**Exchangeable drive unit for a shaking conveyor**

**Who needs it and why**
- Snack-food plants move fragile goods on a horizontal pan that creeps forward and snaps back.
- They want a drive that is swapped as one unit and never drips oil near food.

**What it must do**
- Turn steady motor rotation into one pan stroke per turn, between 22 and 30 mm.
- Drive the pan and an equal counterweight in opposite directions.
- Within each turn, run at least twice as fast at the quickest point as at the slowest.
- Carry goods at 3 m/min or more at top speed (friction 0.3).

**Loads and duty**
- Pan with goods: up to 100 kg. Counterweight: the same.
- Up to 240 rpm.
- Input torque: peaks of 55 N m.

**Limits**
- 340 mm across, 480 mm long with its connections at full reach, 330 mm high.
- Mass: 50 kg at most.

**Fits to**
- Cabinet floor: four M10 bolts from below, 206 mm along by 120 mm across.
- Pan and counterweight clamps: opposite ends, on one line falling 4° to 20° toward the pan. The line crosses 208 mm above the floor, 82 mm ahead of the rear bolts.
- Each clamp: M12 bolt, plate up to 15 mm thick, 90° serrations at 6.35 mm pitch, for a bar end 34 x 20 mm.
- Motor pulley, over an opening in the floor: 200 mm across, 45 mm long, bore 30 mm, 8 x 7 key (DIN 6885). Its belt pulls sideways with up to 1,000 N.

**Environment and service**
- Dry, guarded cabinet with crumbs and seasoning dust.
- Greased for life.
- Routine wear parts change from one side, with the unit bolted in.

**Volume and maker**
- 300 a year.
- We build conveyors, with our own machining, sheet metal, welding and assembly. Regular suppliers cover castings, forgings, plastics, coatings and catalogue transmission parts.

The designer's answer:

**What the pan asks of the drive**

I take a throw of 13 mm, so the stroke is 26 mm. At 240 rpm (25.1 rad/s) a steady crank would accelerate the pan at 0.013 x 25.1² = 8.2 m/s². If the crank runs up to 1.5 times its mean speed, this becomes at most 8.2 x 1.52² = 19 m/s². For 100 kg that is 1,900 N. I size each rod for 2,500 N and the input for 65 N m, to leave room for hard starts.

**Making one turn fast and slow**

| Option | At the brief's limit of 2:1 | Verdict |
|---|---|---|
| Oval gears | Give the swing directly | Need an oil bath in a food line |
| One universal joint | Needs 45° (1/cos² 45° = 2) | Speeds up twice a turn; the pan needs once |
| Two off-centre belt wheels, sprung tensioner | Offset 7.9 mm; belt path changes by about 63 mm a turn | Tensioner would be thrown back and forth four times a second |
| Four off-centre belt wheels | The two extra wheels give back what the working pair takes | Chosen |

All four wheels have 36 teeth at 8 mm pitch, so the mean ratio is 1:1 and they stay in phase. The pitch radius is 36 x 8 / 2π = 45.8 mm. With the sprockets 9.4 mm off centre and opposed, the swing is (55.2/36.4)² = 2.3.

The idlers are 9.5 mm off centre. With the axes 120 to 129 mm apart, the straight runs between the off-centre wheels total 512 mm. One full wheel adds 288 mm, which makes a stock 800 mm belt. I estimate that the path varies by 0.35 mm in a turn; this is still to be tested.

The belt is 32 mm wide with herringbone teeth at 30°. They keep it on line, so the wheels need no flanges.

The sprocket's offset lies 45° from the throw. This sets where in the pan's stroke the quick part of the turn falls, and it makes the direction of rotation matter.

**Holding the belt**

At 65 N m on the short radius the belt pulls 65 / 0.0364 = 1,790 N. With 400 N left on the slack side and a quarter turn of wrap, an idler sees 2,190 x 1.41 = 3,090 N. I use 3,100 N.

A sliding tensioner clamped by an M10 at 45 N m has about 22 kN of clamp force. At a friction of 0.12 that holds 2.6 kN, so it would slip. Instead the lower idler runs on an axle whose journal is 5 mm off centre:

- A 32 mm spigot takes the pull into the frame.
- The bolt only has to stop rotation. It holds 22 kN x 0.12 x 19 mm = 50 N m, against 3,100 N x 5 mm = 15.5 N m.
- The axle turns 170° between stops, from 9 mm of slack to 5 mm of take-up.

**Two opposed throws on one straight shaft**

A one-piece crank would need split big ends. I use a straight shaft with two keyed eccentrics, so each rod runs on an unsplit sealed bearing, 80 x 125 x 22. Bore 80 leaves 40 - 13 - 18 = 9 mm of eccentric at the thin side; bore 70 would leave 4.

The rod forces oppose each other 39 mm apart. That leaves a couple of 98 N m, which the feet carry.

The belt overhangs the bearing by 46 mm. At the crankshaft's snap-ring groove, belt and rods together give 132 N m, or 35 MPa on 33.7 mm before the notch effect. The input shaft also carries the pulley: 233 N m at the bearing, 55 MPa on 35 mm.

**Getting the crank into the frame**

The rod rings are 150 mm across and the bearing seats 95, so the assembled crank cannot enter from the side. A frame split at the shaft would need bolted caps and bores machined as an assembly. I keep one casting, open above, with a 46 mm slot over each crank bearing for the 35 mm shaft to drop through.

Bought UCC207 units then go in from outside, each in a phenolic liner. The liner spans the slot and keeps iron from fretting on iron. The worst bearing load, 5.6 kN, is 2.3 MPa on the liner. Set screws tie the two units to the shaft, and the liners' lips stop them moving inward.

**Rods that meet the clamps**

One rod casting serves both ends. Its tongue is 34 x 20 mm with nine serrations and an M12 hole. The net section of 22 x 17.3 mm carries 2,500 N at 6.6 MPa. Bending from the bearing's 6 mm offset raises this to about 21 MPa.

**Pieces and how they are made at 300 a year**

| Piece | Material | Process | What it asks of the shape |
|---|---|---|---|
| Frame | Cast iron | Sand cast, milled, bored, painted | Draft from the middle, 12 to 13 mm walls, fillets, open core |
| Rods (2) | Ductile iron | Sand cast, milled, bore ground, zinc plated | Draft; serrations for a stock 90° cutter |
| Crankshaft | 42CrMo4 | Turned, keyways milled, ground | Diameters rising from each end |
| Input shaft | C45 | Turned, keyways milled, ground | Centre holes, round-ended keyways |
| Eccentrics (2) | C45 | Turned, broached, ground, blackened | Through keyway |
| Sprockets, idlers (2 + 2) | C45 | Turned, bored off centre, grooves ball-milled, nickel plated | 3 mm relief between the tooth rows |
| Idler axle, tension axle, spacer | C45 | Turned, zinc plated; tension axle also milled | Plain shoulders |
| Liners (4) | Phenolic laminate | Turned from tube | Stepped bore, lead-in |

**Bought parts**

These are the belt, four UCC207 units, two 6016 and four 6005 sealed bearings, two 1210 taper bushes, and the keys, snap rings, stop pin, bolts and wedge-lock washers. The bushes let the sprockets come off without a press.

**Order of assembly**

1. Fit the stop pin and both idlers.
2. Press bearings and eccentrics into the rods, then press these groups onto the crankshaft from opposite ends. Fit the snap rings.
3. Lower the crank through the slots, with the pan rod through the front window.
4. Pass the input shaft through. Press in liners and bearing units, set each shaft's shoulder from the boss and lock the set screws.
5. Fit sprockets and bushes. With the tension axle at its slack stop, pin the idlers to the frame with 6 mm rods, line up the timing marks, mesh the belt and pull the rods.
6. Turn the tension axle and tighten its bolt.

**Check against the brief**

| Target | Verdict |
|---|---|
| Stroke 22 to 30 mm | Met: 26 |
| Pan and counterweight opposed | Met: throws 180° apart |
| Speed swing 2:1 or more | Met: 2.3 |
| Goods at 3 m/min | To be tested; conveying dies away if the input turns the wrong way |
| 100 kg at 240 rpm | To be tested on the liners; the rods are sized for 2,500 N against 1,900 |
| 55 N m peaks | To be tested on the belt; the shafts are sized for 65, but fatigue at their grooves, steps and keyways must still be worked out. On the crank's bush key, 98 N m is 156 MPa with no grip from the bush. That is high for cast iron, so the grip at the maker's screw torque must be calculated |
| 340 x 480 x 330 mm | Met: 301 across; about 430 long with both rods out; about 298 high with the rear rod at 20° |
| 50 kg | Met: 42.5 |
| Floor bolts | Met: M10 at 206 x 120 |
| Clamps, 4° to 20° | Not shown at 4°: at the top of the throw, a pan rod kept parallel reaches 208 + 13 - 10.6 + 17 = 227.4 mm, under a cast window top at 228. That edge must be raised; a level pan rod would touch it. With a 15 mm plate the bolt head passes the window's side by 3.5 mm |
| Pulley | Met: 50 mm of shaft for 45. At 200 across it dips 18 mm into the floor's opening and clears the tension axle's nose by at least 5 mm |
| No oil, greased for life | No oil: met, with sealed bearings and a dry belt. Life isn't shown: a constant 5.6 kN gives a UCC207 (25.7 kN) 97 million turns, or 6,700 h at 240 rpm. Bearing and grease life at the mean load must be worked out |
| Service from one side | Met for the belt: it comes off at the slack stop, once the pulley is removed. The upper idler's bolt is reached from the other side; the buyer must say whether idler bearings count as routine |
| Crumbs and seasoning dust | Bearings are sealed; the belt runs open, so dust packing in its grooves is to be tested |

**Weak spots**

- The liner's grip on its bearing unit depends on the turning. Measure the push-out force on the first units, and again after a warm run, as laminate creeps.
- The feet are thicker than the cheeks and may shrink where the M10 threads lie. They need chills or risers, and one foot of the first casting should be sectioned.
- The bush screws bear on half threads, as every 1210 hub does.
- The groove radii must be checked against the belt maker's drawing.

design.py (build123d, millimetres) builds the pieces and their assembly, and ends with product, the parts list, where each made piece names the folder of its shop programs. Its other words: bodies: what moves as one, the first standing still; joins: how the copies of a body hold; joints: a tree, each at 0 in the pose drawn; flexible: thin and springy; stops: copies that meet at the end of a range; loops: pins that close a linkage; couples: gears, screws, belts and cables; order: each copy with the way it comes from, and how far; show: about six seconds of the product at work; stands: false if it is held, hung or bolted down; mounted: what a wall, door or bench holds; along: threaded on before the wire is fixed; part_of: the larger machine; in_place: wound, tied or threaded where it sits; yearly: how many are made in a year; spec: the ratings, loads, sizes and flows of such a product; turn: leaves its place by turning.

FILE: design.py
"""Drive module of a horizontal-motion conveyor. Every piece but the keys and the bearings' set screws has its z along the shafts."""
from math import copysign, cos, degrees, pi, radians, sin, tan

from build123d import *


# Axes, as (along the frame, height)
CRANK, INPUT, IDLER = (0, 208), (12, 82), (-128, 191)
TENSION_BOLT, TENSION_OFFSET = (-110, 71), 5  # the belt's pull tends to tighten the bolt
TAUT_STOP, TENSION_ANGLE, SLACK_STOP = 240, 304.5, 410  # 5 of take-up; 9 of slack lets the belt's teeth over a wheel

# Frame; widths count from its middle, the parting
INNER, CHEEK, FACE, POST_END = 49, 61, 92, 106
FRONT, REAR, BOTTOM, WALL = -164, 93, 11, 13
# Corners of the cheeks and of the room between them, each with its radius
OUTLINE = [(FRONT, BOTTOM, 28), (REAR, BOTTOM, 20), (REAR, 287, 79), (FRONT, 246, 34)]
BRIDGE_END, REAR_SILL, SILL_R = -105, 159, 6
ROOM = [(FRONT + WALL, -20, 8), (REAR - WALL, -20, 8), (REAR - WALL, REAR_SILL, SILL_R), (125, REAR_SILL - 20, 8),
        (125, 305, 90), (BRIDGE_END, 305, 8), (BRIDGE_END, 243, 4), (FRONT + WALL, 235, 21)]
SILL, LINTEL, WINDOW_SIDES, WINDOW_R = 113, 228, (-20, 48), 10
DRAFT, POCKET_DRAFT, EDGE_R, ROOT_R, RIM_R, STOCK = 1, 1.5, 5, 6, 8, 3
BOSS_R, WAIST_R, POST_R, PAD_R = 66, 30, 31, 48
CORED_D, SLOT_W, BEVEL_FROM, BEVEL = 86, 46, 255, 30
SEAT_D, SEAT_L, ACCESS_D, ACCESS_SINK = 95, 35, 36, 2
LIFT_HOLE, LIFT_D = (-67, 246), 10
FEET, FOOT_SIDE, FOOT_R = [(-124, 36), (82, 30)], 60, 14  # each pair's place and height
BOLT, BOLT_CORE, BOLT_CLEAR, WASHER_T = 12, 10.2, 13.5, 2.5  # M12
M10, M10_CORE, M10_CLEAR, FOOT_THREAD, FOOT_DRILL = 10, 8.5, 10.5, 16, 21  # feet and tensioner
THREAD_L, DRILL_L, AXLE_BORE_L, SPOT_D, SPOT_L = 24, 30, 36, 28, 2
CHAMFER, LEAD_IN = 1, 0.5

# Belt and wheels; the grooves follow the belt's round teeth
PITCH, BELT_TEETH, HALF_W, HELIX = 8, 100, 16, 30
BELT_T, BELT_TOOTH, TOOTH_R, PITCH_LINE = 5.33, 3.05, 2.5, 0.68
TEETH, TOOTH_PLAY, CREST_R = 36, 0.1, 1
OFFSET, IDLER_OFFSET, LEAD = 9.4, 9.5, 45  # the teeth's centre lies LEAD degrees from the keyway
RELIEF_W, RELIEF_DEPTH = 3, 3.5  # the cutter runs out between the two rows of teeth
PITCH_R = TEETH * PITCH / (2 * pi)
TIP_R = PITCH_R - PITCH_LINE
GROOVE_AT, GROOVE_R = TIP_R - BELT_TOOTH + TOOTH_R, TOOTH_R + TOOTH_PLAY
TWIST = degrees(tan(radians(HELIX)) / PITCH_R)  # degrees a mm
BELT_MID = -124
BELT_OUT = BELT_MID - HALF_W

# Timing: the holes of the two upper wheels face each other, and the dots of the two lower ones, on the lines between their axes.
# While the belt goes on, with the tensioner at its slack stop, a 6 mm rod through each idler's hole pins it to the frame.
TIMING_D, TIMING_R, DOT_D, DOT_R, DOT_L = 6, 42, 3, 28.5, 1
SPROCKET_MARKS, IDLER_MARKS = (45, 225), (14.5, 202.5)  # angles of hole and dot
RIG_ANGLES, RIG_D, RIG_L = (7.5, 183), 6.5, 8

# Taper bush 1210 with two 3/8 BSW screws and a jacking hole
BUSH_D, BUSH_L, BUSH_TAPER, BUSH_CIRCLE, BUSH_SLIT = 47.6, 25.4, 4, 44.4, 1.5
GRUB, GRUB_PITCH, GRUB_CORE, GRUB_CLEAR, GRUB_L, GRUB_DEPTH, JACK_DEPTH = 9.525, 25.4 / 16, 7.9, 10, 16, 17, 12

# Bearings as bore, outside, width, inner ring's outside; snap rings as groove, thickness, width
BIG_END, SMALL = (80, 125, 22, 94.4), (25, 47, 12, 32)  # 6016 and 6005
UNIT_D, UNIT_W, RING_D, RING_BACK, RING_FRONT, RING_SEAM, LOCK_AT = 90, 28, 48, 17.5, 25.4, 13, 19  # UCC207
CLIP_ROD, CLIP_ECCENTRIC, CLIP_SHAFT = (128.3, 2.5, -4), (77.5, 2, 2.8), (33.7, 1.5, 2.3)  # SB 125, SW 80, SW 35
CLIP_IDLER, CLIP_AXLE = (48.2, 1.5, -2.3), (24, 1.2, 1.75)  # SB 47, SW 25
CLIP_PLAY, SLIP, SNUG, LIGHT_PRESS, TIGHT = 0.1, 0.02, 0.01, 0.02, 0.05
# ISO 286 k5, M6, M6. With the hub's swell the seats take 0.023 of a big end's 0.046 to 0.071 of play, and 0.008 of an idler's 0.013 to 0.028.
ECCENTRIC_SEAT, ROD_SEAT, IDLER_SEAT = BIG_END[0] + SNUG, BIG_END[1] - SNUG, SMALL[1] - SNUG
LOCK_ANGLES = (180, 300)
UNIT_AT = FACE - UNIT_W / 2

# Idlers, each on two bearings side by side in one bore, and their axles
IDLER_LIP_D, SPACER_D, SPACER_PLAY, PAIR_W = 42, 31, 0.1, 2 * SMALL[2]
PAIR_IN, PAIR_OUT = BELT_MID + SMALL[2], BELT_MID - SMALL[2]
SPACER_L, PAD_AT = -POST_END - PAIR_IN, -FACE - PAIR_OUT
AXLE_L, AXLE_HEAD, NOSE_L, FLATS_AF, FLATS_L = 61, 5, 12, 19, 8
COLLAR_D, COLLAR_L = 42, 14
SPIGOT_D, SPIGOT_L, SOCKET_L = 32, 20, 22
STOP_PIN, STOP_PIN_L, STOP_PIN_IN, STOP_R, STOP_SLOT_W, STOP_SLOT_L = 4, 14, 8, 11, 5, 5

# Shafts; keys and keyways to DIN 6885
SHAFT_D, SHAFT_END, CRANK_START, INPUT_START = 35, 111, -144, -190
END_D, END_SHOULDER = 30, BELT_OUT + BUSH_L  # each bush stands against this shoulder
HUB_D, HUB_SEAT_L, HUB_RAMP, SHOULDER_D, SHOULDER_L = 36, 26, 2, 42, 4  # the keys reach past the seats, and enter first
CENTRE_D, MARK_D, MARK_R, MARK_L = 5, 6, 12, 8
HUB_KEY, BUSH_KEY, DRIVE_KEY = (10, 8, 32), (8, 7, 22), (8, 7, 40)  # width, height, length
KEY_PROUD, HUB_KEYWAY, KEY_TIGHT = 3, 3.3, 0.03  # P9 in the shafts

# Eccentrics and rods; the pan's flange passes the counterweight rod by 2
THROW, ECCENTRIC_L, FLANGE_D, FLANGE_L, SHOULDER_AT = 13, 35, 88, 7, -5
ECCENTRIC_AT = (SHOULDER_AT - ECCENTRIC_L, SHOULDER_AT + SHOULDER_L)
ROD_R, ROD_W, ROD_L, ARM_H, FLARE_R = 75, 34, 202, 34, 90
LIP_D, LIP_L = 116, 4
# In the conveyor the rods work in line, falling 4 to 20 degrees toward the pan, with clamp plates up to 15 thick.
TONGUE_L, TONGUE_T, STEP_R, CLAMP_HOLE_AT = 66, 20, 8, 173
SERRATIONS, SERRATION_PITCH, SERRATION_DEPTH = 9, 6.35, 2.7

CRANK_ANGLE, IDLER_ANGLE, TENSIONER_ANGLE, INPUT_ANGLE = 35, 215, 60.7, 236.2  # so phased, the belt's path varies by 0.35 in a turn
ROD_ANGLES, FLARE_SLOPE = (-22.9, 204.1), 18.5


def polar(r, angle, about=(0, 0)):
    return (about[0] + r * cos(radians(angle)), about[1] + r * sin(radians(angle)))


TENSIONER = polar(TENSION_OFFSET, TENSION_ANGLE, TENSION_BOLT)
WHEELS = [(CRANK, CRANK_ANGLE, OFFSET), (IDLER, IDLER_ANGLE, IDLER_OFFSET), (TENSIONER, TENSIONER_ANGLE, IDLER_OFFSET), (INPUT, INPUT_ANGLE, OFFSET)]
BIG_ENDS = [polar(throw, CRANK_ANGLE, CRANK) for throw in (THROW, -THROW)]
GRUBS_AT, JACK_AT = [polar(BUSH_CIRCLE / 2, LEAD + a) for a in (90, -90)], polar(BUSH_CIRCLE / 2, LEAD)
RIG_HOLES = [(*polar(TIMING_R, RIG_ANGLES[0], IDLER), -CHEEK),
             (*polar(TIMING_R, RIG_ANGLES[1], polar(TENSION_OFFSET, SLACK_STOP, TENSION_BOLT)), -FACE)]
STOP_PIN_AT = polar(STOP_R, 0, TENSION_BOLT)
STOP_PLAY = degrees((STOP_SLOT_W - STOP_PIN - TIGHT) / 2 / STOP_R)
STOP_SLOT = (STOP_PLAY - SLACK_STOP, -STOP_PLAY - TAUT_STOP)
SERRATIONS_AT = [ROD_L - (i + 0.5) * SERRATION_PITCH for i in range(SERRATIONS)]
HUB_SEATS = (SHOULDER_AT - HUB_SEAT_L, ECCENTRIC_AT[1] + HUB_SEAT_L)
# Each key with its shaft's diameter, its place and its angle
CRANK_KEYS = [(BUSH_KEY, END_D, BELT_OUT + BUSH_KEY[2] / 2, 0), *((HUB_KEY, HUB_D, z + ECCENTRIC_L / 2, a) for z, a in zip(ECCENTRIC_AT, (0, 180)))]
INPUT_KEYS = [CRANK_KEYS[0], (DRIVE_KEY, END_D, (INPUT_START + BELT_OUT) / 2, 0)]


def rounded(corners):
    """A polygon of (x, y, corner radius)."""
    with BuildSketch() as sketch:
        Polygon(*[c[:2] for c in corners], align=None)
        for x, y, r in corners:
            fillet(sketch.vertices().sort_by_distance((x, y, 0))[0], r)
    return sketch.sketch


def turned(*profile):
    """A solid of revolution from (diameter, z)."""
    with BuildPart() as part:
        with BuildSketch(Plane.XZ):
            Polygon(*[(d / 2, z) for d, z in profile], align=None)
        revolve(axis=Axis.Z)
    return part.part


def tube(outside, bore, length, start=0):
    return turned((bore, start), (outside, start), (outside, start + length), (bore, start + length))


def bored(d, start, stop, lead_in=LEAD_IN):
    """The room of a bore whose mouth, at start, is chamfered."""
    return turned((0, start), (d + 2 * lead_in, start), (d, start + copysign(lead_in, stop - start)), (d, stop), (0, stop))


def tapped(d, core, thread, drilled):
    """The room of a blind tapped hole, from z = 0 upward."""
    return turned((0, 0), (d, 0), (d, thread), (core, thread), (core, drilled), (0, drilled + 0.18 * core))


def boss_outline(side):
    """The figure of eight round both shafts; on the belt side also the tensioner's pad."""
    with BuildSketch() as sketch:
        with Locations(CRANK, INPUT):
            Circle(BOSS_R)
        fillet(sketch.vertices().filter_by_position(Axis.Y, INPUT[1] + 1, CRANK[1] - 1), WAIST_R)
        if side < 0:
            x, y = TENSION_BOLT[0] + BOSS_R, TENSION_BOLT[1] + PAD_R
            add(rounded([(FRONT + 3, BOTTOM + 3, 26), (x, BOTTOM + 3, PAD_R), (x, y, PAD_R), (FRONT + 3, y, PAD_R)]))
            on_boss = [v for v in sketch.vertices() if abs(v.distance_to(INPUT) - BOSS_R) < 0.01]
            fillet([v for v in on_boss if v.X < x and v.Y < y], 2 * EDGE_R)
    return sketch.sketch


def boss(outline, side, end, stock):
    with BuildPart() as part:
        extrude(Pos(0, 0, side * INNER) * outline, side * (end + STOCK - INNER), taper=DRAFT)
        fillet(part.edges().group_by(Axis((0, 0, 0), (0, 0, side)))[-1], RIM_R)
        if not stock:
            split(bisect_by=Plane((0, 0, side * end), z_dir=(0, 0, -side)))
    return part.part


def bosses(side, stock):
    """What stands out from one cheek, and the blend at its root."""
    with BuildSketch() as post, Locations(IDLER):
        Circle(POST_R)
    with BuildPart() as part:
        add(boss(boss_outline(side), side, FACE, stock))
        if side < 0:
            add(boss(post.sketch, side, POST_END, stock))
    with BuildPart() as blend:
        add(part.part)
        with Locations((*CRANK, side * (CHEEK - 2))):
            Box(600, 600, 4)
        level = blend.edges().filter_by_position(Axis.Z, side * CHEEK - 0.01, side * CHEEK + 0.01)
        fillet([e for e in level if e.length < 599], ROOT_R)
        with BuildSketch(Plane.XY.offset(side * (CHEEK - EDGE_R - 2))):
            add(rounded(OUTLINE))
        extrude(amount=side * (EDGE_R + ROOT_R + 3), taper=45, mode=Mode.INTERSECT)
    return [part.part, blend.part]


def foot(height):
    with BuildPart() as part:
        with BuildSketch(Plane.ZX) as plan:
            Polygon((INNER, -FOOT_R - 1), (FOOT_SIDE + FOOT_R, -FOOT_R), (FOOT_SIDE + FOOT_R, FOOT_R),
                    (INNER, FOOT_R + 1), align=None)
            fillet(plan.vertices().group_by(Axis.X)[-1], FOOT_R - 1)
        extrude(amount=height)
        fillet(part.edges().group_by(Axis.Y)[-1].sort_by(Axis.Z)[1:], ROOT_R)
    return part.part


def frame_outside(stock=0):
    """The frame as its pattern forms it, with stock on the faces to be milled."""
    with BuildPart() as part:
        with BuildSketch():
            add(rounded(OUTLINE))
        extrude(amount=CHEEK, taper=DRAFT)
        fillet(part.edges().group_by(Axis.Z)[-1], EDGE_R)
        mirror(about=Plane.XY)
        for side in (1, -1):
            for piece in bosses(side, stock):
                add(piece)
            for x, height in FEET:
                add(Pos(x, -stock) * Rot(0, 90 - 90 * side, 0) * foot(height + stock))
            with BuildSketch(Plane.XY.offset(side * (INNER - 1))):  # the crankshaft drops in through the slot
                with Locations(CRANK, INPUT):
                    Circle(CORED_D / 2)
                with Locations(CRANK):
                    Rectangle(SLOT_W, 2 * BOSS_R, align=(Align.CENTER, Align.MIN))
            extrude(amount=side * CHEEK, taper=-POCKET_DRAFT, mode=Mode.SUBTRACT)
        split(bisect_by=Plane((0, BEVEL_FROM, FACE), z_dir=(0, *polar(1, BEVEL))), keep=Keep.BOTTOM)
    return part.part


def frame_core():
    """The room between the cheeks, open below, behind, above and through the front window."""
    with BuildPart() as window:
        for side in WINDOW_SIDES:
            with BuildSketch(), Locations((FRONT, (SILL + LINTEL) / 2)):
                Rectangle(4 * WALL, LINTEL - SILL)
            extrude(amount=side, taper=DRAFT)
        along = window.edges().filter_by(Axis.X).group_by(Axis.Z)
        fillet(along[0] + along[-1], WINDOW_R)
    with BuildPart() as part:
        with BuildSketch():
            add(rounded(ROOM))
        extrude(amount=INNER, taper=DRAFT)
        fillet(part.edges().group_by(Axis.Z)[-1], ROOT_R)
        mirror(about=Plane.XY)
        add(window.part)
    return part.part


def make_frame():
    with BuildPart() as part:
        add(frame_outside())
        add(frame_core(), mode=Mode.SUBTRACT)
        with Locations(CRANK, INPUT):
            for side in (1, -1):
                add(bored(SEAT_D, side * FACE, side * (FACE - SEAT_L)), mode=Mode.SUBTRACT)
        with Locations(IDLER):
            for room in (bored(ACCESS_D, CHEEK, 0, ACCESS_SINK), bored(SMALL[0], -POST_END, AXLE_BORE_L - POST_END),
                         tube(BOLT_CLEAR, 0, -POST_END), tube(SPOT_D, 0, WALL, -INNER - SPOT_L)):
                add(room, mode=Mode.SUBTRACT)
        with Locations(LIFT_HOLE):
            add(tube(LIFT_D, 0, -FACE), mode=Mode.SUBTRACT)
        with Locations(TENSION_BOLT):
            add(bored(SPIGOT_D, -FACE, SOCKET_L - FACE, CHAMFER), mode=Mode.SUBTRACT)
            add(tube(M10, 0, -FACE), mode=Mode.SUBTRACT)
        with Locations(STOP_PIN_AT):
            add(tube(STOP_PIN, 0, STOP_PIN_IN, SOCKET_L - FACE), mode=Mode.SUBTRACT)
        with Locations(*RIG_HOLES):
            add(tube(RIG_D, 0, RIG_L), mode=Mode.SUBTRACT)
        with Locations(*[Location((x, 0, z), (-90, 0, 0)) for x, _ in FEET for z in (FOOT_SIDE, -FOOT_SIDE)]):
            add(tapped(M10, M10_CORE, FOOT_THREAD, FOOT_DRILL), mode=Mode.SUBTRACT)
    return part.part


def rod_blank(stock=0):
    """Ring, flared arm and stepped tongue, with stock on the faces."""
    with BuildPart() as part:
        with BuildSketch(Plane.XY.offset(-stock)) as outline:
            Circle(ROD_R)
            Rectangle(ROD_L, ARM_H, align=(Align.MIN, Align.CENTER))
            fillet(outline.vertices().filter_by_position(Axis.X, 1, ROD_R), FLARE_R)
        extrude(amount=ROD_W + 2 * stock, taper=DRAFT)
        with BuildSketch(Plane.XZ), Locations((ROD_L - TONGUE_L + stock, TONGUE_T + stock)):
            RectangleRounded(2 * TONGUE_L, ROD_W, STEP_R, align=Align.MIN)
        extrude(amount=ROD_R, both=True, mode=Mode.SUBTRACT)
    return part.part


def make_rod():
    d, w = ROD_SEAT, BIG_END[2]
    with BuildPart() as part:
        add(rod_blank())
        add(turned((0, 0), (LIP_D, 0), (LIP_D, LIP_L), (d, LIP_L), (d, ROD_W - CHAMFER), (d + 2 * CHAMFER, ROD_W), (0, ROD_W)),
            mode=Mode.SUBTRACT)
        add(tube(CLIP_ROD[0], 0, CLIP_ROD[1] + CLIP_PLAY, LIP_L + w), mode=Mode.SUBTRACT)
        with BuildSketch(Plane.XZ), Locations(*[(x, TONGUE_T) for x in SERRATIONS_AT]):
            RegularPolygon(SERRATION_DEPTH, 4)
        extrude(amount=ARM_H, both=True, mode=Mode.SUBTRACT)
        with Locations((CLAMP_HOLE_AT, 0)):
            Hole(BOLT / 2)
    return part.part


def make_eccentric():
    d, groove = ECCENTRIC_SEAT, FLANGE_L + BIG_END[2]
    with BuildPart() as part:
        with Locations((THROW, 0)):
            add(turned((0, 0), (FLANGE_D, 0), (FLANGE_D, FLANGE_L), (d, FLANGE_L), (d, ECCENTRIC_L - CHAMFER),
                       (d - 2 * CHAMFER, ECCENTRIC_L), (0, ECCENTRIC_L)))
            add(tube(FLANGE_D, CLIP_ECCENTRIC[0], CLIP_ECCENTRIC[1] + CLIP_PLAY, groove), mode=Mode.SUBTRACT)
        extrude(keyed_bore(HUB_D, HUB_KEY), ECCENTRIC_L, mode=Mode.SUBTRACT)
        for mouth in (0, ECCENTRIC_L):
            add(bored(HUB_D, mouth, ECCENTRIC_L / 2), mode=Mode.SUBTRACT)
    return part.part


def keyed_bore(d, key):
    with BuildSketch() as sketch:
        Circle(d / 2)
        Rectangle(d / 2 + HUB_KEYWAY, key[0], align=(Align.MIN, Align.CENTER))
    return sketch.sketch


def key_seat(key, d, z, angle):
    """The floor of a shaft's keyway."""
    return Rot(0, 0, angle) * Location((d / 2 + KEY_PROUD - key[1], 0, z), (0, 90, 0))


def shaft(start, keys, *middle):
    """Each seat is smaller than the one behind it; middle is the profile between the two journals."""
    d = SHAFT_D - SLIP
    with BuildPart() as part:
        add(turned((0, start), (END_D - 2 * CHAMFER, start), (END_D, start + CHAMFER), (END_D, END_SHOULDER), (d - 2 * LEAD_IN, END_SHOULDER),
                   (d, END_SHOULDER + LEAD_IN), *middle, (d, SHAFT_END - CHAMFER), (d - 2 * CHAMFER, SHAFT_END), (0, SHAFT_END)))
        for z, way in ((start, 1), (SHAFT_END, -1)):
            add(turned((0, z), (CENTRE_D, z), (0, z + way * CENTRE_D * cos(pi / 6))), mode=Mode.SUBTRACT)
        for key, *place in keys:
            add(key_seat(key, *place) * make_key(key[0] - KEY_TIGHT, *key[1:]), mode=Mode.SUBTRACT)
    return part.part


def make_crankshaft():
    """Each eccentric goes on from its own end, against the shoulder in the middle."""
    journal, seat, (a, b) = SHAFT_D - SLIP, HUB_D + LIGHT_PRESS, HUB_SEATS
    with BuildPart() as part:
        add(shaft(CRANK_START, CRANK_KEYS, (journal, a - HUB_RAMP), (seat, a), (seat, SHOULDER_AT), (SHOULDER_D, SHOULDER_AT),
                  (SHOULDER_D, ECCENTRIC_AT[1]), (seat, ECCENTRIC_AT[1]), (seat, b), (journal, b + HUB_RAMP)))
        for z, way in ((ECCENTRIC_AT[0], -1), (ECCENTRIC_AT[1] + ECCENTRIC_L, 1)):
            add(tube(SHOULDER_D, CLIP_SHAFT[0], way * (CLIP_SHAFT[1] + CLIP_PLAY), z), mode=Mode.SUBTRACT)
        with Locations((-MARK_R, 0, SHAFT_END)):  # timing hole on the side of the pan's throw
            Hole(MARK_D / 2, MARK_L)
    return part.part


def make_input_shaft():
    return shaft(INPUT_START, INPUT_KEYS)


def wheel(off_centre, marks):
    """Two rows of teeth, half a pitch apart: right-handed toward the frame, left-handed away from it."""
    row = HALF_W - RELIEF_W / 2
    with BuildSketch() as section:
        Circle(TIP_R)
        with PolarLocations(GROOVE_AT, TEETH):
            Circle(GROOVE_R, mode=Mode.SUBTRACT)
        fillet(section.vertices(), CREST_R)
    with BuildPart() as part:
        with Locations(polar(off_centre, LEAD)):
            Cylinder(TIP_R - RELIEF_DEPTH, RELIEF_W)
            for hand in (1, -1):
                start = Location((0, 0, hand * RELIEF_W / 2), LEAD + (hand < 0) * 180 / TEETH + TWIST * RELIEF_W / 2)
                add(start * Solid.extrude_linear_with_rotation(section.face(), (0, 0, 0), (0, 0, hand * row), hand * TWIST * row))
        with Locations(polar(TIMING_R, marks[0])):
            Hole(TIMING_D / 2)
        with Locations(polar(DOT_R, marks[1])):
            add(tube(DOT_D, 0, DOT_L, -HALF_W), mode=Mode.SUBTRACT)
    return part.part


def bush_d(depth):
    return BUSH_D - 2 * depth * tan(radians(BUSH_TAPER))


def bush_cone(length):
    return turned((0, -HALF_W), (BUSH_D, -HALF_W), (bush_d(length), length - HALF_W), (0, length - HALF_W))


def make_sprocket():
    with BuildPart() as part:
        add(wheel(OFFSET, SPROCKET_MARKS))
        add(bush_cone(2 * HALF_W), mode=Mode.SUBTRACT)
        with Locations(*GRUBS_AT):
            Hole(GRUB / 2)
        with Locations(JACK_AT):
            add(tube(GRUB_CLEAR, 0, JACK_DEPTH, -HALF_W), mode=Mode.SUBTRACT)
    return part.part


def make_idler():
    with BuildPart() as part:
        add(wheel(IDLER_OFFSET, IDLER_MARKS))
        Hole(IDLER_LIP_D / 2)
        add(bored(IDLER_SEAT, -HALF_W, SMALL[2]), mode=Mode.SUBTRACT)
        add(tube(CLIP_IDLER[0], 0, -CLIP_IDLER[1] - CLIP_PLAY, -SMALL[2]), mode=Mode.SUBTRACT)
    return part.part


def make_idler_axle():
    d = SMALL[0] - SLIP
    with BuildPart() as part:
        add(turned((0, -AXLE_HEAD), (SPACER_D, -AXLE_HEAD), (SPACER_D, 0), (d, 0), (d, AXLE_L - CHAMFER), (d - 2 * CHAMFER, AXLE_L), (0, AXLE_L)))
        with Locations(Location((0, 0, AXLE_L), (180, 0, 0))):
            add(tapped(BOLT, BOLT_CORE, THREAD_L, DRILL_L), mode=Mode.SUBTRACT)
    return part.part


def make_tension_axle():
    """Its spigot carries the belt's pull into the frame. Turned by its flats, the off-centre journal tightens the belt; the bolt clamps its collar."""
    d, spigot, end = SMALL[0] - SLIP, SPIGOT_D - SLIP, PAD_AT + SPIGOT_L
    with BuildPart() as part:
        add(turned((0, PAD_AT - COLLAR_L), (COLLAR_D, PAD_AT - COLLAR_L), (COLLAR_D, PAD_AT), (spigot, PAD_AT), (spigot, end - CHAMFER),
                   (spigot - 2 * CHAMFER, end), (0, end)))
        with Locations((TENSION_OFFSET, 0)):
            add(turned((0, -NOSE_L), (d - 2 * LEAD_IN, -NOSE_L), (d, LEAD_IN - NOSE_L), (d, PAIR_W), (SPACER_D, PAIR_W),
                       (SPACER_D, PAD_AT - COLLAR_L), (0, PAD_AT - COLLAR_L)))
            add(tube(SPACER_D, CLIP_AXLE[0], -CLIP_AXLE[1] - CLIP_PLAY), mode=Mode.SUBTRACT)
        with BuildSketch(Plane.XY.offset(-NOSE_L)):
            Rectangle(COLLAR_D, COLLAR_D)
            Rectangle(COLLAR_D, FLATS_AF, mode=Mode.SUBTRACT)
        extrude(amount=FLATS_L, mode=Mode.SUBTRACT)
        with BuildSketch(Plane.XY.offset(end)):
            with BuildLine(mode=Mode.PRIVATE):
                sweep_of_pin = CenterArc((0, 0), STOP_R, STOP_SLOT[0], STOP_SLOT[1] - STOP_SLOT[0])
            SlotArc(sweep_of_pin.edge(), STOP_SLOT_W)
        extrude(amount=-STOP_SLOT_L, mode=Mode.SUBTRACT)
        Hole(M10_CLEAR / 2)
    return part.part


def make_liner():
    """Pressed in dry, the thin wall closes on the cartridge, which can be levered out from behind. The shaft holds it and its twin against the lips."""
    d, step = SEAT_D + TIGHT, SEAT_L - UNIT_W
    return turned((CORED_D, 0), (d - CHAMFER, 0), (d, CHAMFER), (d, SEAT_L), (UNIT_D + CHAMFER, SEAT_L), (UNIT_D, SEAT_L - CHAMFER),
                  (UNIT_D, step), (CORED_D, step))


def make_spacer():
    return tube(SPACER_D, SMALL[0] + SPACER_PLAY, SPACER_L)


# Bought parts
def make_belt():
    centres = [polar(off_centre, angle + LEAD, at) for at, angle, off_centre in WHEELS]

    def around(r):
        with BuildSketch() as sketch:
            Polygon(*centres, align=None)
            offset(amount=r)
        return sketch.sketch

    cord = around(PITCH_R).wire()
    first = cord.param_at_point(polar(PITCH_R, CRANK_ANGLE + LEAD, centres[0]))
    way = 1 if (cord % 0).cross(cord.center(CenterOf.MASS) - cord @ 0).Z > 0 else -1

    def section(n, z):
        u = (first + way * (n + abs(z) * tan(radians(HELIX)) / PITCH) / BELT_TEETH) % 1
        place = Plane(cord @ u, x_dir=(cord % u) * way, z_dir=(0, 0, 1)) * Location((0, PITCH_LINE + BELT_TOOTH - TOOTH_R, z), -90)
        return place * Wire.make_circle(TOOTH_R)  # without the root radius

    teeth = [Solid.make_loft([section(n + (hand < 0) / 2, hand * z) for z in (0, HALF_W / 2, HALF_W)])
             for hand in (1, -1) for n in range(BELT_TEETH)]
    with BuildPart() as part:
        extrude(around(TIP_R + BELT_T - BELT_TOOTH) - around(TIP_R), HALF_W, both=True)
        add(teeth)
    return part.part


def make_bush():
    with BuildPart() as part:
        add(bush_cone(BUSH_L))
        with BuildSketch():
            add(keyed_bore(END_D, BUSH_KEY))
            Rectangle(BUSH_D, BUSH_SLIT, rotation=LEAD, align=(Align.MAX, Align.CENTER))
            with Locations(JACK_AT):
                Circle(GRUB / 2)
        extrude(amount=HALF_W, both=True, mode=Mode.SUBTRACT)
        with Locations(*GRUBS_AT):
            add(tube(GRUB_CLEAR, 0, GRUB_DEPTH, -HALF_W), mode=Mode.SUBTRACT)
    return part.part


def make_cartridge():
    """Fixed part of a UCC207: housing with its loading slots and grease boss, outer ring and seals."""
    half = [(UNIT_D, UNIT_W / 2), (70, UNIT_W / 2), (70, 10), (62, 10), (62, 8), (57, 8), (55, 11), (RING_D + 0.1, 11)]
    with BuildPart() as part:
        add(turned(*half, *[(d, -z) for d, z in reversed(half)]))
        with BuildSketch(Plane.XY.offset(UNIT_W / 2)):
            Circle(38)
            Circle(34, mode=Mode.SUBTRACT)
            Rectangle(UNIT_D, 24, mode=Mode.INTERSECT)
            with PolarLocations(41, 2, 50):
                Circle(1.5)
        extrude(amount=-10, mode=Mode.SUBTRACT)
        with BuildSketch(Plane.XY.offset(UNIT_W / 2)), Locations((0, -36)):
            RectangleRounded(18, 9, 3)
        extrude(amount=-4)
    return part.part


LOCKS = [Rot(0, 0, a) * Location((SHAFT_D / 2 + 6 - SLIP / 2, 0, LOCK_AT), (0, 90, 0)) for a in LOCK_ANGLES]


def make_insert_ring():
    with BuildPart() as part:
        add(tube(RING_D, SHAFT_D, RING_BACK + RING_FRONT, -RING_BACK))
        chamfer(part.edges().filter_by(GeomType.CIRCLE).group_by(SortBy.RADIUS)[-1], CHAMFER)
        add(tube(RING_D, RING_D - 2 * CHAMFER, CHAMFER, RING_SEAM), mode=Mode.SUBTRACT)
        with Locations(*LOCKS):
            Cylinder(4, 16, mode=Mode.SUBTRACT)
    return part.part


def make_rings(bore, outside, width, ring):
    return tube(ring, bore, width), tube(outside, ring + 0.1, width)


def split_ring(outside, bore, length, gap):
    with BuildPart() as part:
        add(tube(outside, bore, length))
        Box(outside, gap, length, align=(Align.MIN, Align.CENTER, Align.MIN), mode=Mode.SUBTRACT)
    return part.part


def make_circlip(groove, thickness, width):
    """A negative width makes a ring for a bore."""
    return split_ring(groove + 2 * width, groove, thickness, 4 * abs(width))


def make_key(width, height, length):
    with BuildPart() as part:
        with BuildSketch():
            SlotOverall(length, width)
        extrude(amount=height)
    return part.part


def make_bolt(d, length, across_flats, head):
    with BuildPart() as part:
        with BuildSketch():
            RegularPolygon(across_flats / 2, 6, major_radius=False)
        extrude(amount=head)
        add(tube(d, 0, -length))
    return part.part


def make_set_screw(d, length, key):
    with BuildPart() as part:
        add(tube(d, 0, -length))
        with BuildSketch():
            RegularPolygon(key / 2, 6, major_radius=False)
        extrude(amount=-length / 2, mode=Mode.SUBTRACT)
    return part.part


def on(axis, x, angle=0):
    """A place on one of the axes, x across the frame."""
    return Plane.YZ.location * Location((*axis, x), (0, 0, angle))


if __name__ == "__main__":
    crank, drive = on(CRANK, 0, CRANK_ANGLE), on(INPUT, 0, INPUT_ANGLE)
    wheels = [on(WHEELS[i][0], BELT_MID, WHEELS[i][1]) for i in (0, 3, 1, 2)]
    sides = [Pos(0, 0, UNIT_AT), Location((0, 0, -UNIT_AT), (180, 0, 0))]
    units = [on(axis, 0, angle) * side for axis, angle in ((CRANK, 140), (INPUT, 50)) for side in sides]
    rings = [on(axis, 0, 30) * side for axis in (CRANK, INPUT) for side in sides]
    eccentrics = [on(CRANK, x, CRANK_ANGLE + a) for x, a in zip(ECCENTRIC_AT, (0, 180))]
    big_ends = [on(centre, x + FLANGE_L, lean) for x, centre, lean in zip(ECCENTRIC_AT, BIG_ENDS, ROD_ANGLES)]
    smalls = [on(axis, x) for axis in (IDLER, TENSIONER) for x in (BELT_MID, PAIR_OUT)]
    washers = [on(IDLER, -INNER - SPOT_L), on(TENSION_BOLT, PAIR_OUT - NOSE_L) * Rot(180, 0, 0)]
    rod, eccentric, liner, sprocket, idler = make_rod(), make_eccentric(), make_liner(), make_sprocket(), make_idler()
    cartridge, insert_ring, bush, hub_key, bush_key = make_cartridge(), make_insert_ring(), make_bush(), make_key(*HUB_KEY), make_key(*BUSH_KEY)
    (big_inner, big_outer), (small_inner, small_outer) = make_rings(*BIG_END), make_rings(*SMALL)
    rod_clip, eccentric_clip, shaft_clip, idler_clip = [make_circlip(*c) for c in (CLIP_ROD, CLIP_ECCENTRIC, CLIP_SHAFT, CLIP_IDLER)]
    grub, lock_screw = make_set_screw(GRUB, GRUB_L, 5), make_set_screw(8, 6, 4)
    assembly = Compound(children=[
        on((0, 0), 0) * make_frame(),  # Frame-1
        crank * make_crankshaft(),  # Crankshaft-1
        drive * make_input_shaft(),  # Input shaft-1
        *[p * Pos(0, 0, UNIT_W / 2 - SEAT_L) * liner for p in units],  # Liner
        *[p * cartridge for p in units],  # Bearing cartridge
        *[p * insert_ring for p in rings],  # Bearing inner ring
        *[p * lock * lock_screw for p in rings for lock in LOCKS],  # Bearing set screw
        *[p * eccentric for p in eccentrics],  # Eccentric
        *[p * big_inner for p in big_ends],  # Big end inner ring
        *[p * big_outer for p in big_ends],  # Big end outer ring
        *[p * Pos(0, 0, BIG_END[2]) * eccentric_clip for p in big_ends],  # Eccentric circlip
        *[p * Pos(0, 0, BIG_END[2]) * rod_clip for p in big_ends],  # Rod circlip
        big_ends[0] * Pos(0, 0, -LIP_L) * rod,  # Counterweight rod-1
        big_ends[1] * Pos(0, 0, -LIP_L) * rod,  # Pan rod-1
        *[crank * key_seat(*place) * hub_key for place in CRANK_KEYS[1:]],  # Key
        *[p * key_seat(*CRANK_KEYS[0]) * bush_key for p in (crank, drive)],  # Bush key
        drive * key_seat(*INPUT_KEYS[1]) * make_key(*DRIVE_KEY),  # Drive key-1
        *[on(CRANK, x, -90) * shaft_clip for x in (ECCENTRIC_AT[0] - CLIP_SHAFT[1], ECCENTRIC_AT[1] + ECCENTRIC_L)],  # Shaft circlip
        *[p * sprocket for p in wheels[:2]],  # Sprocket
        *[p * bush for p in wheels[:2]],  # Taper bush
        *[p * Location((*at, GRUB_DEPTH - GRUB_L - HALF_W), (180, 0, 0)) * grub for p in wheels[:2] for at in GRUBS_AT],  # Bush screw
        *[p * idler for p in wheels[2:]],  # Idler
        *[p * small_inner for p in smalls],  # Idler bearing inner ring
        *[p * small_outer for p in smalls],  # Idler bearing outer ring
        *[on(axis, PAIR_OUT - CLIP_IDLER[1]) * idler_clip for axis in (IDLER, TENSIONER)],  # Idler circlip
        on(IDLER, PAIR_IN) * make_spacer(),  # Spacer-1
        on(IDLER, PAIR_OUT) * make_idler_axle(),  # Idler axle-1
        on(TENSION_BOLT, PAIR_OUT, TENSION_ANGLE) * make_tension_axle(),  # Tension axle-1
        on(TENSIONER, PAIR_OUT - CLIP_AXLE[1]) * make_circlip(*CLIP_AXLE),  # Axle circlip-1
        on(STOP_PIN_AT, SOCKET_L - FACE + STOP_PIN_IN - STOP_PIN_L) * split_ring(STOP_PIN + TIGHT, 2.4, STOP_PIN_L, 0.8),  # Stop pin-1
        washers[0] * tube(19.5, 13, WASHER_T),  # Washer-1
        washers[1] * tube(16.6, 10.7, WASHER_T),  # Tension washer-1
        washers[0] * Pos(0, 0, WASHER_T) * make_bolt(BOLT, 45, 18, 7.5),  # Idler bolt-1
        washers[1] * Pos(0, 0, WASHER_T) * make_bolt(M10, 100, 16, 6.4),  # Tension bolt-1
        on((0, 0), BELT_MID) * make_belt(),  # Belt-1
    ])


def copies(names, *numbers):
    return [f"{name}-{n}" for name in names.split(", ") for n in numbers]


def put(names, *numbers, way=1, travel=60):
    """An assembly step along the shafts: way 1 from the plain side, -1 from the belt side."""
    return {"put": copies(names, *numbers) or [names], "from": [way, 0, 0], "travel": travel}


def put_radially(name, n, angle):
    return {"put": copies(name, n), "from": [0, *polar(1, angle)], "travel": 35}


def hinge(name, axis, base="frame", x=BELT_MID, **more):
    return {"name": name, "type": "hinge", "on": base, "moves": name, "at": [x, *axis], "axis": [1, 0, 0], **more}


def rod_steps(rod, n):
    return [{"group": rod, "steps": [{"put": [f"{rod}-1"]}, put("Big end outer ring, Big end inner ring", n), put("Rod circlip", n),
                                     put("Eccentric", n, way=-1), put("Eccentric circlip", n)]}]


def unit_steps(n):
    way = 1 if n % 2 else -1
    return [put("Liner", n, way=way, travel=150), put("Bearing cartridge, Bearing inner ring", n, way=way, travel=150)]


def lock_steps(n):
    return [put_radially("Bearing set screw", 2 * n - 1, 210), put_radially("Bearing set screw", 2 * n, -30 if n % 2 else 90)]


def sprocket_steps(n, angle):
    """Sprocket and bush slide on by hand; the screws draw them tight."""
    return [put_radially("Bush key", n, angle), put("Sprocket", n, way=-1, travel=100), put("Taper bush", n, way=-1, travel=100),
            put("Bush screw", 2 * n - 1, 2 * n, way=-1)]


def idler_group(n, *axle_steps):
    bearings = [put("Idler bearing outer ring, Idler bearing inner ring", i, way=-1) for i in (2 * n - 1, 2 * n)]
    return {"group": f"idler {n}", "steps": [{"put": [f"Idler-{n}"]}, *bearings, put("Idler circlip", n, way=-1), *axle_steps]}


def thread(d, pitch, length):
    return [{"male": True, "d": d, "pitch": pitch, "from": [0, 0, 0], "to": [0, 0, -length]}]


product = {
    "name": "Horizontal-motion conveyor drive module",
    "yearly": 300,
    "part_of": "horizontal-motion conveyor",
    "stands": False,
    "mounted": ["Frame-1"],
    "pieces": {
        "Frame": {"folder": "frame", "material": "cast iron", "finish": "#85827b paint"},
        "Pan rod": {"folder": "rod", "material": "ductile iron", "finish": "zinc steel"},
        "Counterweight rod": {"folder": "rod", "material": "ductile iron", "finish": "#cfc493 zinc steel"},
        "Crankshaft": {"folder": "crankshaft", "material": "alloy steel 42CrMo4", "finish": "steel"},
        "Input shaft": {"folder": "input_shaft", "material": "steel C45", "finish": "steel"},
        "Eccentric": {"folder": "eccentric", "material": "steel C45", "finish": "blackened steel"},
        "Sprocket": {"folder": "sprocket", "material": "steel C45", "finish": "nickel"},
        "Idler": {"folder": "idler", "material": "steel C45", "finish": "nickel"},
        "Idler axle": {"folder": "idler_axle", "material": "steel C45", "finish": "zinc steel"},
        "Tension axle": {"folder": "tension_axle", "material": "steel C45", "finish": "zinc steel"},
        "Spacer": {"folder": "spacer", "material": "steel C45", "finish": "zinc steel"},
        "Liner": {"folder": "liner", "material": "phenolic laminate", "finish": "#a8623f plastic"},
        "Belt": {"bought": "herringbone timing belt 8 mm pitch, 800 x 32", "material": "rubber", "finish": "black rubber", "grams": 120},
        "Bearing cartridge": {"bought": "UCC207 cartridge ball bearing unit", "material": "cast iron", "finish": "#3c3d40 paint", "grams": 700},
        "Bearing inner ring": {"bought": "UCC207 cartridge ball bearing unit", "material": "bearing steel 100Cr6", "finish": "blackened steel", "grams": 250,
                               "threads": [{"male": False, "d": 8, "pitch": 1, "from": [*polar(RING_D / 2, a), LOCK_AT],
                                            "to": [*polar(SHAFT_D / 2, a), LOCK_AT]} for a in LOCK_ANGLES]},
        **{f"{name} {ring} ring": {"bought": bought, "material": "bearing steel 100Cr6", "finish": finish, "grams": grams}
           for name, bought, weights in (("Big end", "sealed ball bearing 6016-2RS C4, 80 x 125 x 22", (300, 560)),
                                         ("Idler bearing", "sealed ball bearing 6005-2RS C3, 25 x 47 x 12", (25, 55)))
           for ring, finish, grams in zip(("inner", "outer"), ("steel", "blackened steel"), weights)},
        "Rod circlip": {"bought": "SB 125 snap ring", "material": "spring steel", "finish": "yellow zinc steel", "flexible": True},
        "Eccentric circlip": {"bought": "SW 80 snap ring", "material": "spring steel", "finish": "blackened steel", "flexible": True},
        "Shaft circlip": {"bought": "SW 35 snap ring", "material": "spring steel", "finish": "blackened steel", "flexible": True},
        "Idler circlip": {"bought": "SB 47 snap ring", "material": "spring steel", "finish": "blackened steel", "flexible": True},
        "Axle circlip": {"bought": "SW 25 snap ring", "material": "spring steel", "finish": "blackened steel", "flexible": True},
        "Key": {"bought": "DIN 6885 A parallel key 10 x 8 x 32", "material": "steel C45", "finish": "steel"},
        "Bush key": {"bought": "DIN 6885 A parallel key 8 x 7 x 22", "material": "steel C45", "finish": "steel"},
        "Drive key": {"bought": "DIN 6885 A parallel key 8 x 7 x 40", "material": "steel C45", "finish": "steel"},
        "Bearing set screw": {"bought": "self-locking set screw M8 x 1, 6 long", "material": "alloy steel 42CrMo4", "finish": "blackened steel",
                              "threads": thread(8, 1, 6)},
        "Taper bush": {"bought": "taper bush 1210, bore 30", "material": "cast iron", "finish": "steel"},
        "Bush screw": {"bought": "taper bush set screw 3/8 BSW x 5/8", "material": "alloy steel 42CrMo4", "finish": "blackened steel",
                       "threads": thread(GRUB, GRUB_PITCH, GRUB_L)},
        "Stop pin": {"bought": "ISO 8752 slotted spring pin 4 x 14", "material": "spring steel", "finish": "blackened steel"},
        "Washer": {"bought": "DIN 25201 wedge-lock washer pair M12, 13 x 19.5 x 2.5", "material": "alloy steel 42CrMo4", "finish": "zinc steel"},
        "Tension washer": {"bought": "DIN 25201 wedge-lock washer pair M10, 10.7 x 16.6 x 2.5", "material": "alloy steel 42CrMo4", "finish": "zinc steel"},
        "Idler bolt": {"bought": "ISO4017 M12x45 8.8"},
        "Tension bolt": {"bought": "ISO4017 M10x100 8.8"},
    },
    "bodies": {
        "frame": ["Frame-1"],
        "input": [*copies("Input shaft, Drive key", 1), *copies("Sprocket, Taper bush, Bush key", 2),
                  *copies("Bearing inner ring, Bush screw", 3, 4), *copies("Bearing set screw", 5, 6, 7, 8)],
        "crank": [*copies("Crankshaft, Sprocket, Taper bush, Bush key", 1), *copies("Bearing set screw", 1, 2, 3, 4),
                  *copies("Bearing inner ring, Bush screw, Key, Shaft circlip, Eccentric, Big end inner ring, Eccentric circlip", 1, 2)],
        "counterweight rod": copies("Counterweight rod, Big end outer ring, Rod circlip", 1),
        "pan rod": ["Pan rod-1", *copies("Big end outer ring, Rod circlip", 2)],
        "upper idler": [*copies("Idler, Idler circlip", 1), *copies("Idler bearing outer ring", 1, 2)],
        "tension": [*copies("Tension axle, Axle circlip", 1), *copies("Idler bearing inner ring", 3, 4)],
        "lower idler": [*copies("Idler, Idler circlip", 2), *copies("Idler bearing outer ring", 3, 4)],
    },
    "joins": [
        *[[f"Liner-{n}", other, "press"] for n in (1, 2, 3, 4) for other in ("Frame-1", f"Bearing cartridge-{n}")],
        ["Stop pin-1", "Frame-1", "press"],
        *[[f"Eccentric-{n}", other, "press"] for n in (1, 2) for other in ("Crankshaft-1", f"Big end inner ring-{n}")],
        ["Big end outer ring-1", "Counterweight rod-1", "press"], ["Big end outer ring-2", "Pan rod-1", "press"],
        *[[f"Idler bearing outer ring-{2 * n - i}", f"Idler-{n}", "press"] for n in (1, 2) for i in (0, 1)],
        *[[key, "Crankshaft-1", "press"] for key in ("Key-1", "Key-2", "Bush key-1")],
        *[[key, "Input shaft-1", "press"] for key in ("Bush key-2", "Drive key-1")],
        ["Taper bush-1", "Crankshaft-1", "clamp"], ["Taper bush-2", "Input shaft-1", "clamp"],
    ],
    "joints": [
        hinge("input", INPUT), hinge("crank", CRANK), hinge("upper idler", IDLER),
        # At 45 N m the bolt holds 50 N m at the collar, against 15 from the belt at rated torque
        hinge("tension", TENSION_BOLT, range=[TAUT_STOP - TENSION_ANGLE, SLACK_STOP - TENSION_ANGLE], holds_by=["Tension washer-1", "Tension axle-1"]),
        hinge("lower idler", TENSIONER, "tension"),
        hinge("counterweight rod", BIG_ENDS[0], "crank", ECCENTRIC_AT[0] + ECCENTRIC_L / 2),
        hinge("pan rod", BIG_ENDS[1], "crank", ECCENTRIC_AT[1] + ECCENTRIC_L / 2),
    ],
    "stops": [{"joint": "tension", "at": stop - TENSION_ANGLE, "between": ["Tension axle-1", "Stop pin-1"]} for stop in (TAUT_STOP, SLACK_STOP)],
    # 1:1 is the mean: the crank runs at 0.66 to 1.51 of the input's speed, and the belt sways with the sprockets
    "couples": [{"follows": joint, "drive": "input", "ratio": 1, "belt": "Belt-1", "between": [follower, "Sprocket-2"]}
                for joint, follower in (("crank", "Sprocket-1"), ("upper idler", "Idler-1"), ("lower idler", "Idler-2"))],
    "loops": [{"between": [rod, "frame"], "type": "slot", "at": [x + ECCENTRIC_L / 2, *sill], "axis": [1, 0, 0], "along": [0, *polar(1, slope)]}
              for rod, x, sill, slope in (("counterweight rod", ECCENTRIC_AT[0], (REAR - WALL + SILL_R, REAR_SILL - 1.5 * SILL_R), ROD_ANGLES[0] + FLARE_SLOPE),
                                          ("pan rod", ECCENTRIC_AT[1], (FRONT, SILL), ROD_ANGLES[1]))],
    "order": [
        {"put": ["Frame-1"]}, put("Stop pin-1", way=-1),
        idler_group(1, put("Idler axle-1", way=-1, travel=80), put("Spacer-1")), put("@idler 1", way=-1),
        put("Washer-1", travel=130), put("Idler bolt-1", travel=170),
        idler_group(2, put("Tension axle-1"), put("Axle circlip-1", way=-1)), put("@idler 2", way=-1),
        put("Tension washer-1", way=-1), put("Tension bolt-1", way=-1, travel=110),
        *rod_steps("Pan rod", 2), *rod_steps("Counterweight rod", 1),
        {"group": "crank", "steps": [{"put": ["Crankshaft-1"]},
                                     put_radially("Key", 2, CRANK_ANGLE + 180), put("@Pan rod", travel=150), put("Shaft circlip-2", travel=100),
                                     put_radially("Key", 1, CRANK_ANGLE), put("@Counterweight rod", way=-1, travel=150),
                                     put("Shaft circlip-1", way=-1, travel=120)]},
        {"put": ["@crank"], "turn": {"at": [0, -240, 220], "axis": [1, 0, 0], "angle": 20}, "path": [[0, 180, 180]]},
        put("Input shaft-1", way=-1, travel=230),
        *[step for n in (1, 2, 3, 4) for step in unit_steps(n)],
        *[step for n in (1, 2, 3, 4) for step in lock_steps(n)],  # with each shaft's shoulder gauged from the boss, to set the belt's plane
        *sprocket_steps(1, CRANK_ANGLE), *sprocket_steps(2, INPUT_ANGLE), put_radially("Drive key", 1, INPUT_ANGLE),
        {"put": ["Belt-1"], "in_place": "wound"},  # the slack belt is meshed with three wheels and lifted over the fourth
    ],
    "show": [{"move": {"input": -180 * (n + 1)}, "seconds": 0.75 if n % 2 else 1.25, "steady": True} for n in range(6)],
    "spec": {
        "size": [301, 405, 290],
        "grams": 42500,
        "mates": [["Input shaft-1", "keyed shaft 30"], ["Frame-1", "M10"], ["Pan rod-1", "M12"], ["Counterweight rod-1", "M12"],
                  *[[sprocket, "taper hub 1210"] for sprocket in copies("Sprocket", 1, 2)]],
        "work": [{"drive": "input", "by": "motor", "out": "crank", "travel": 360, "newtons": 42000, "rated": 65000}],  # at the crank's fastest
        "loads": [{"joint": "input", "newton_metres": 65},
                  *[{"on": idler, "newtons": 3100, "way": [0, *polar(1, pull)], "at": [BELT_MID, *polar(-TIP_R, pull, polar(off_centre, angle + LEAD, axis))]}
                    for idler, pull, (axis, angle, off_centre) in zip(copies("Idler", 1, 2), (-35, 50), WHEELS[1:])],
                  *[{"on": rod, "newtons": 2500, "way": [0, *polar(1, lean)],
                     "at": [x + FLANGE_L - LIP_L + TONGUE_T, *polar(CLAMP_HOLE_AT, lean, centre)]}
                    for rod, x, centre, lean in zip(copies("Counterweight rod, Pan rod", 1), ECCENTRIC_AT, BIG_ENDS, ROD_ANGLES)]],
    },
}
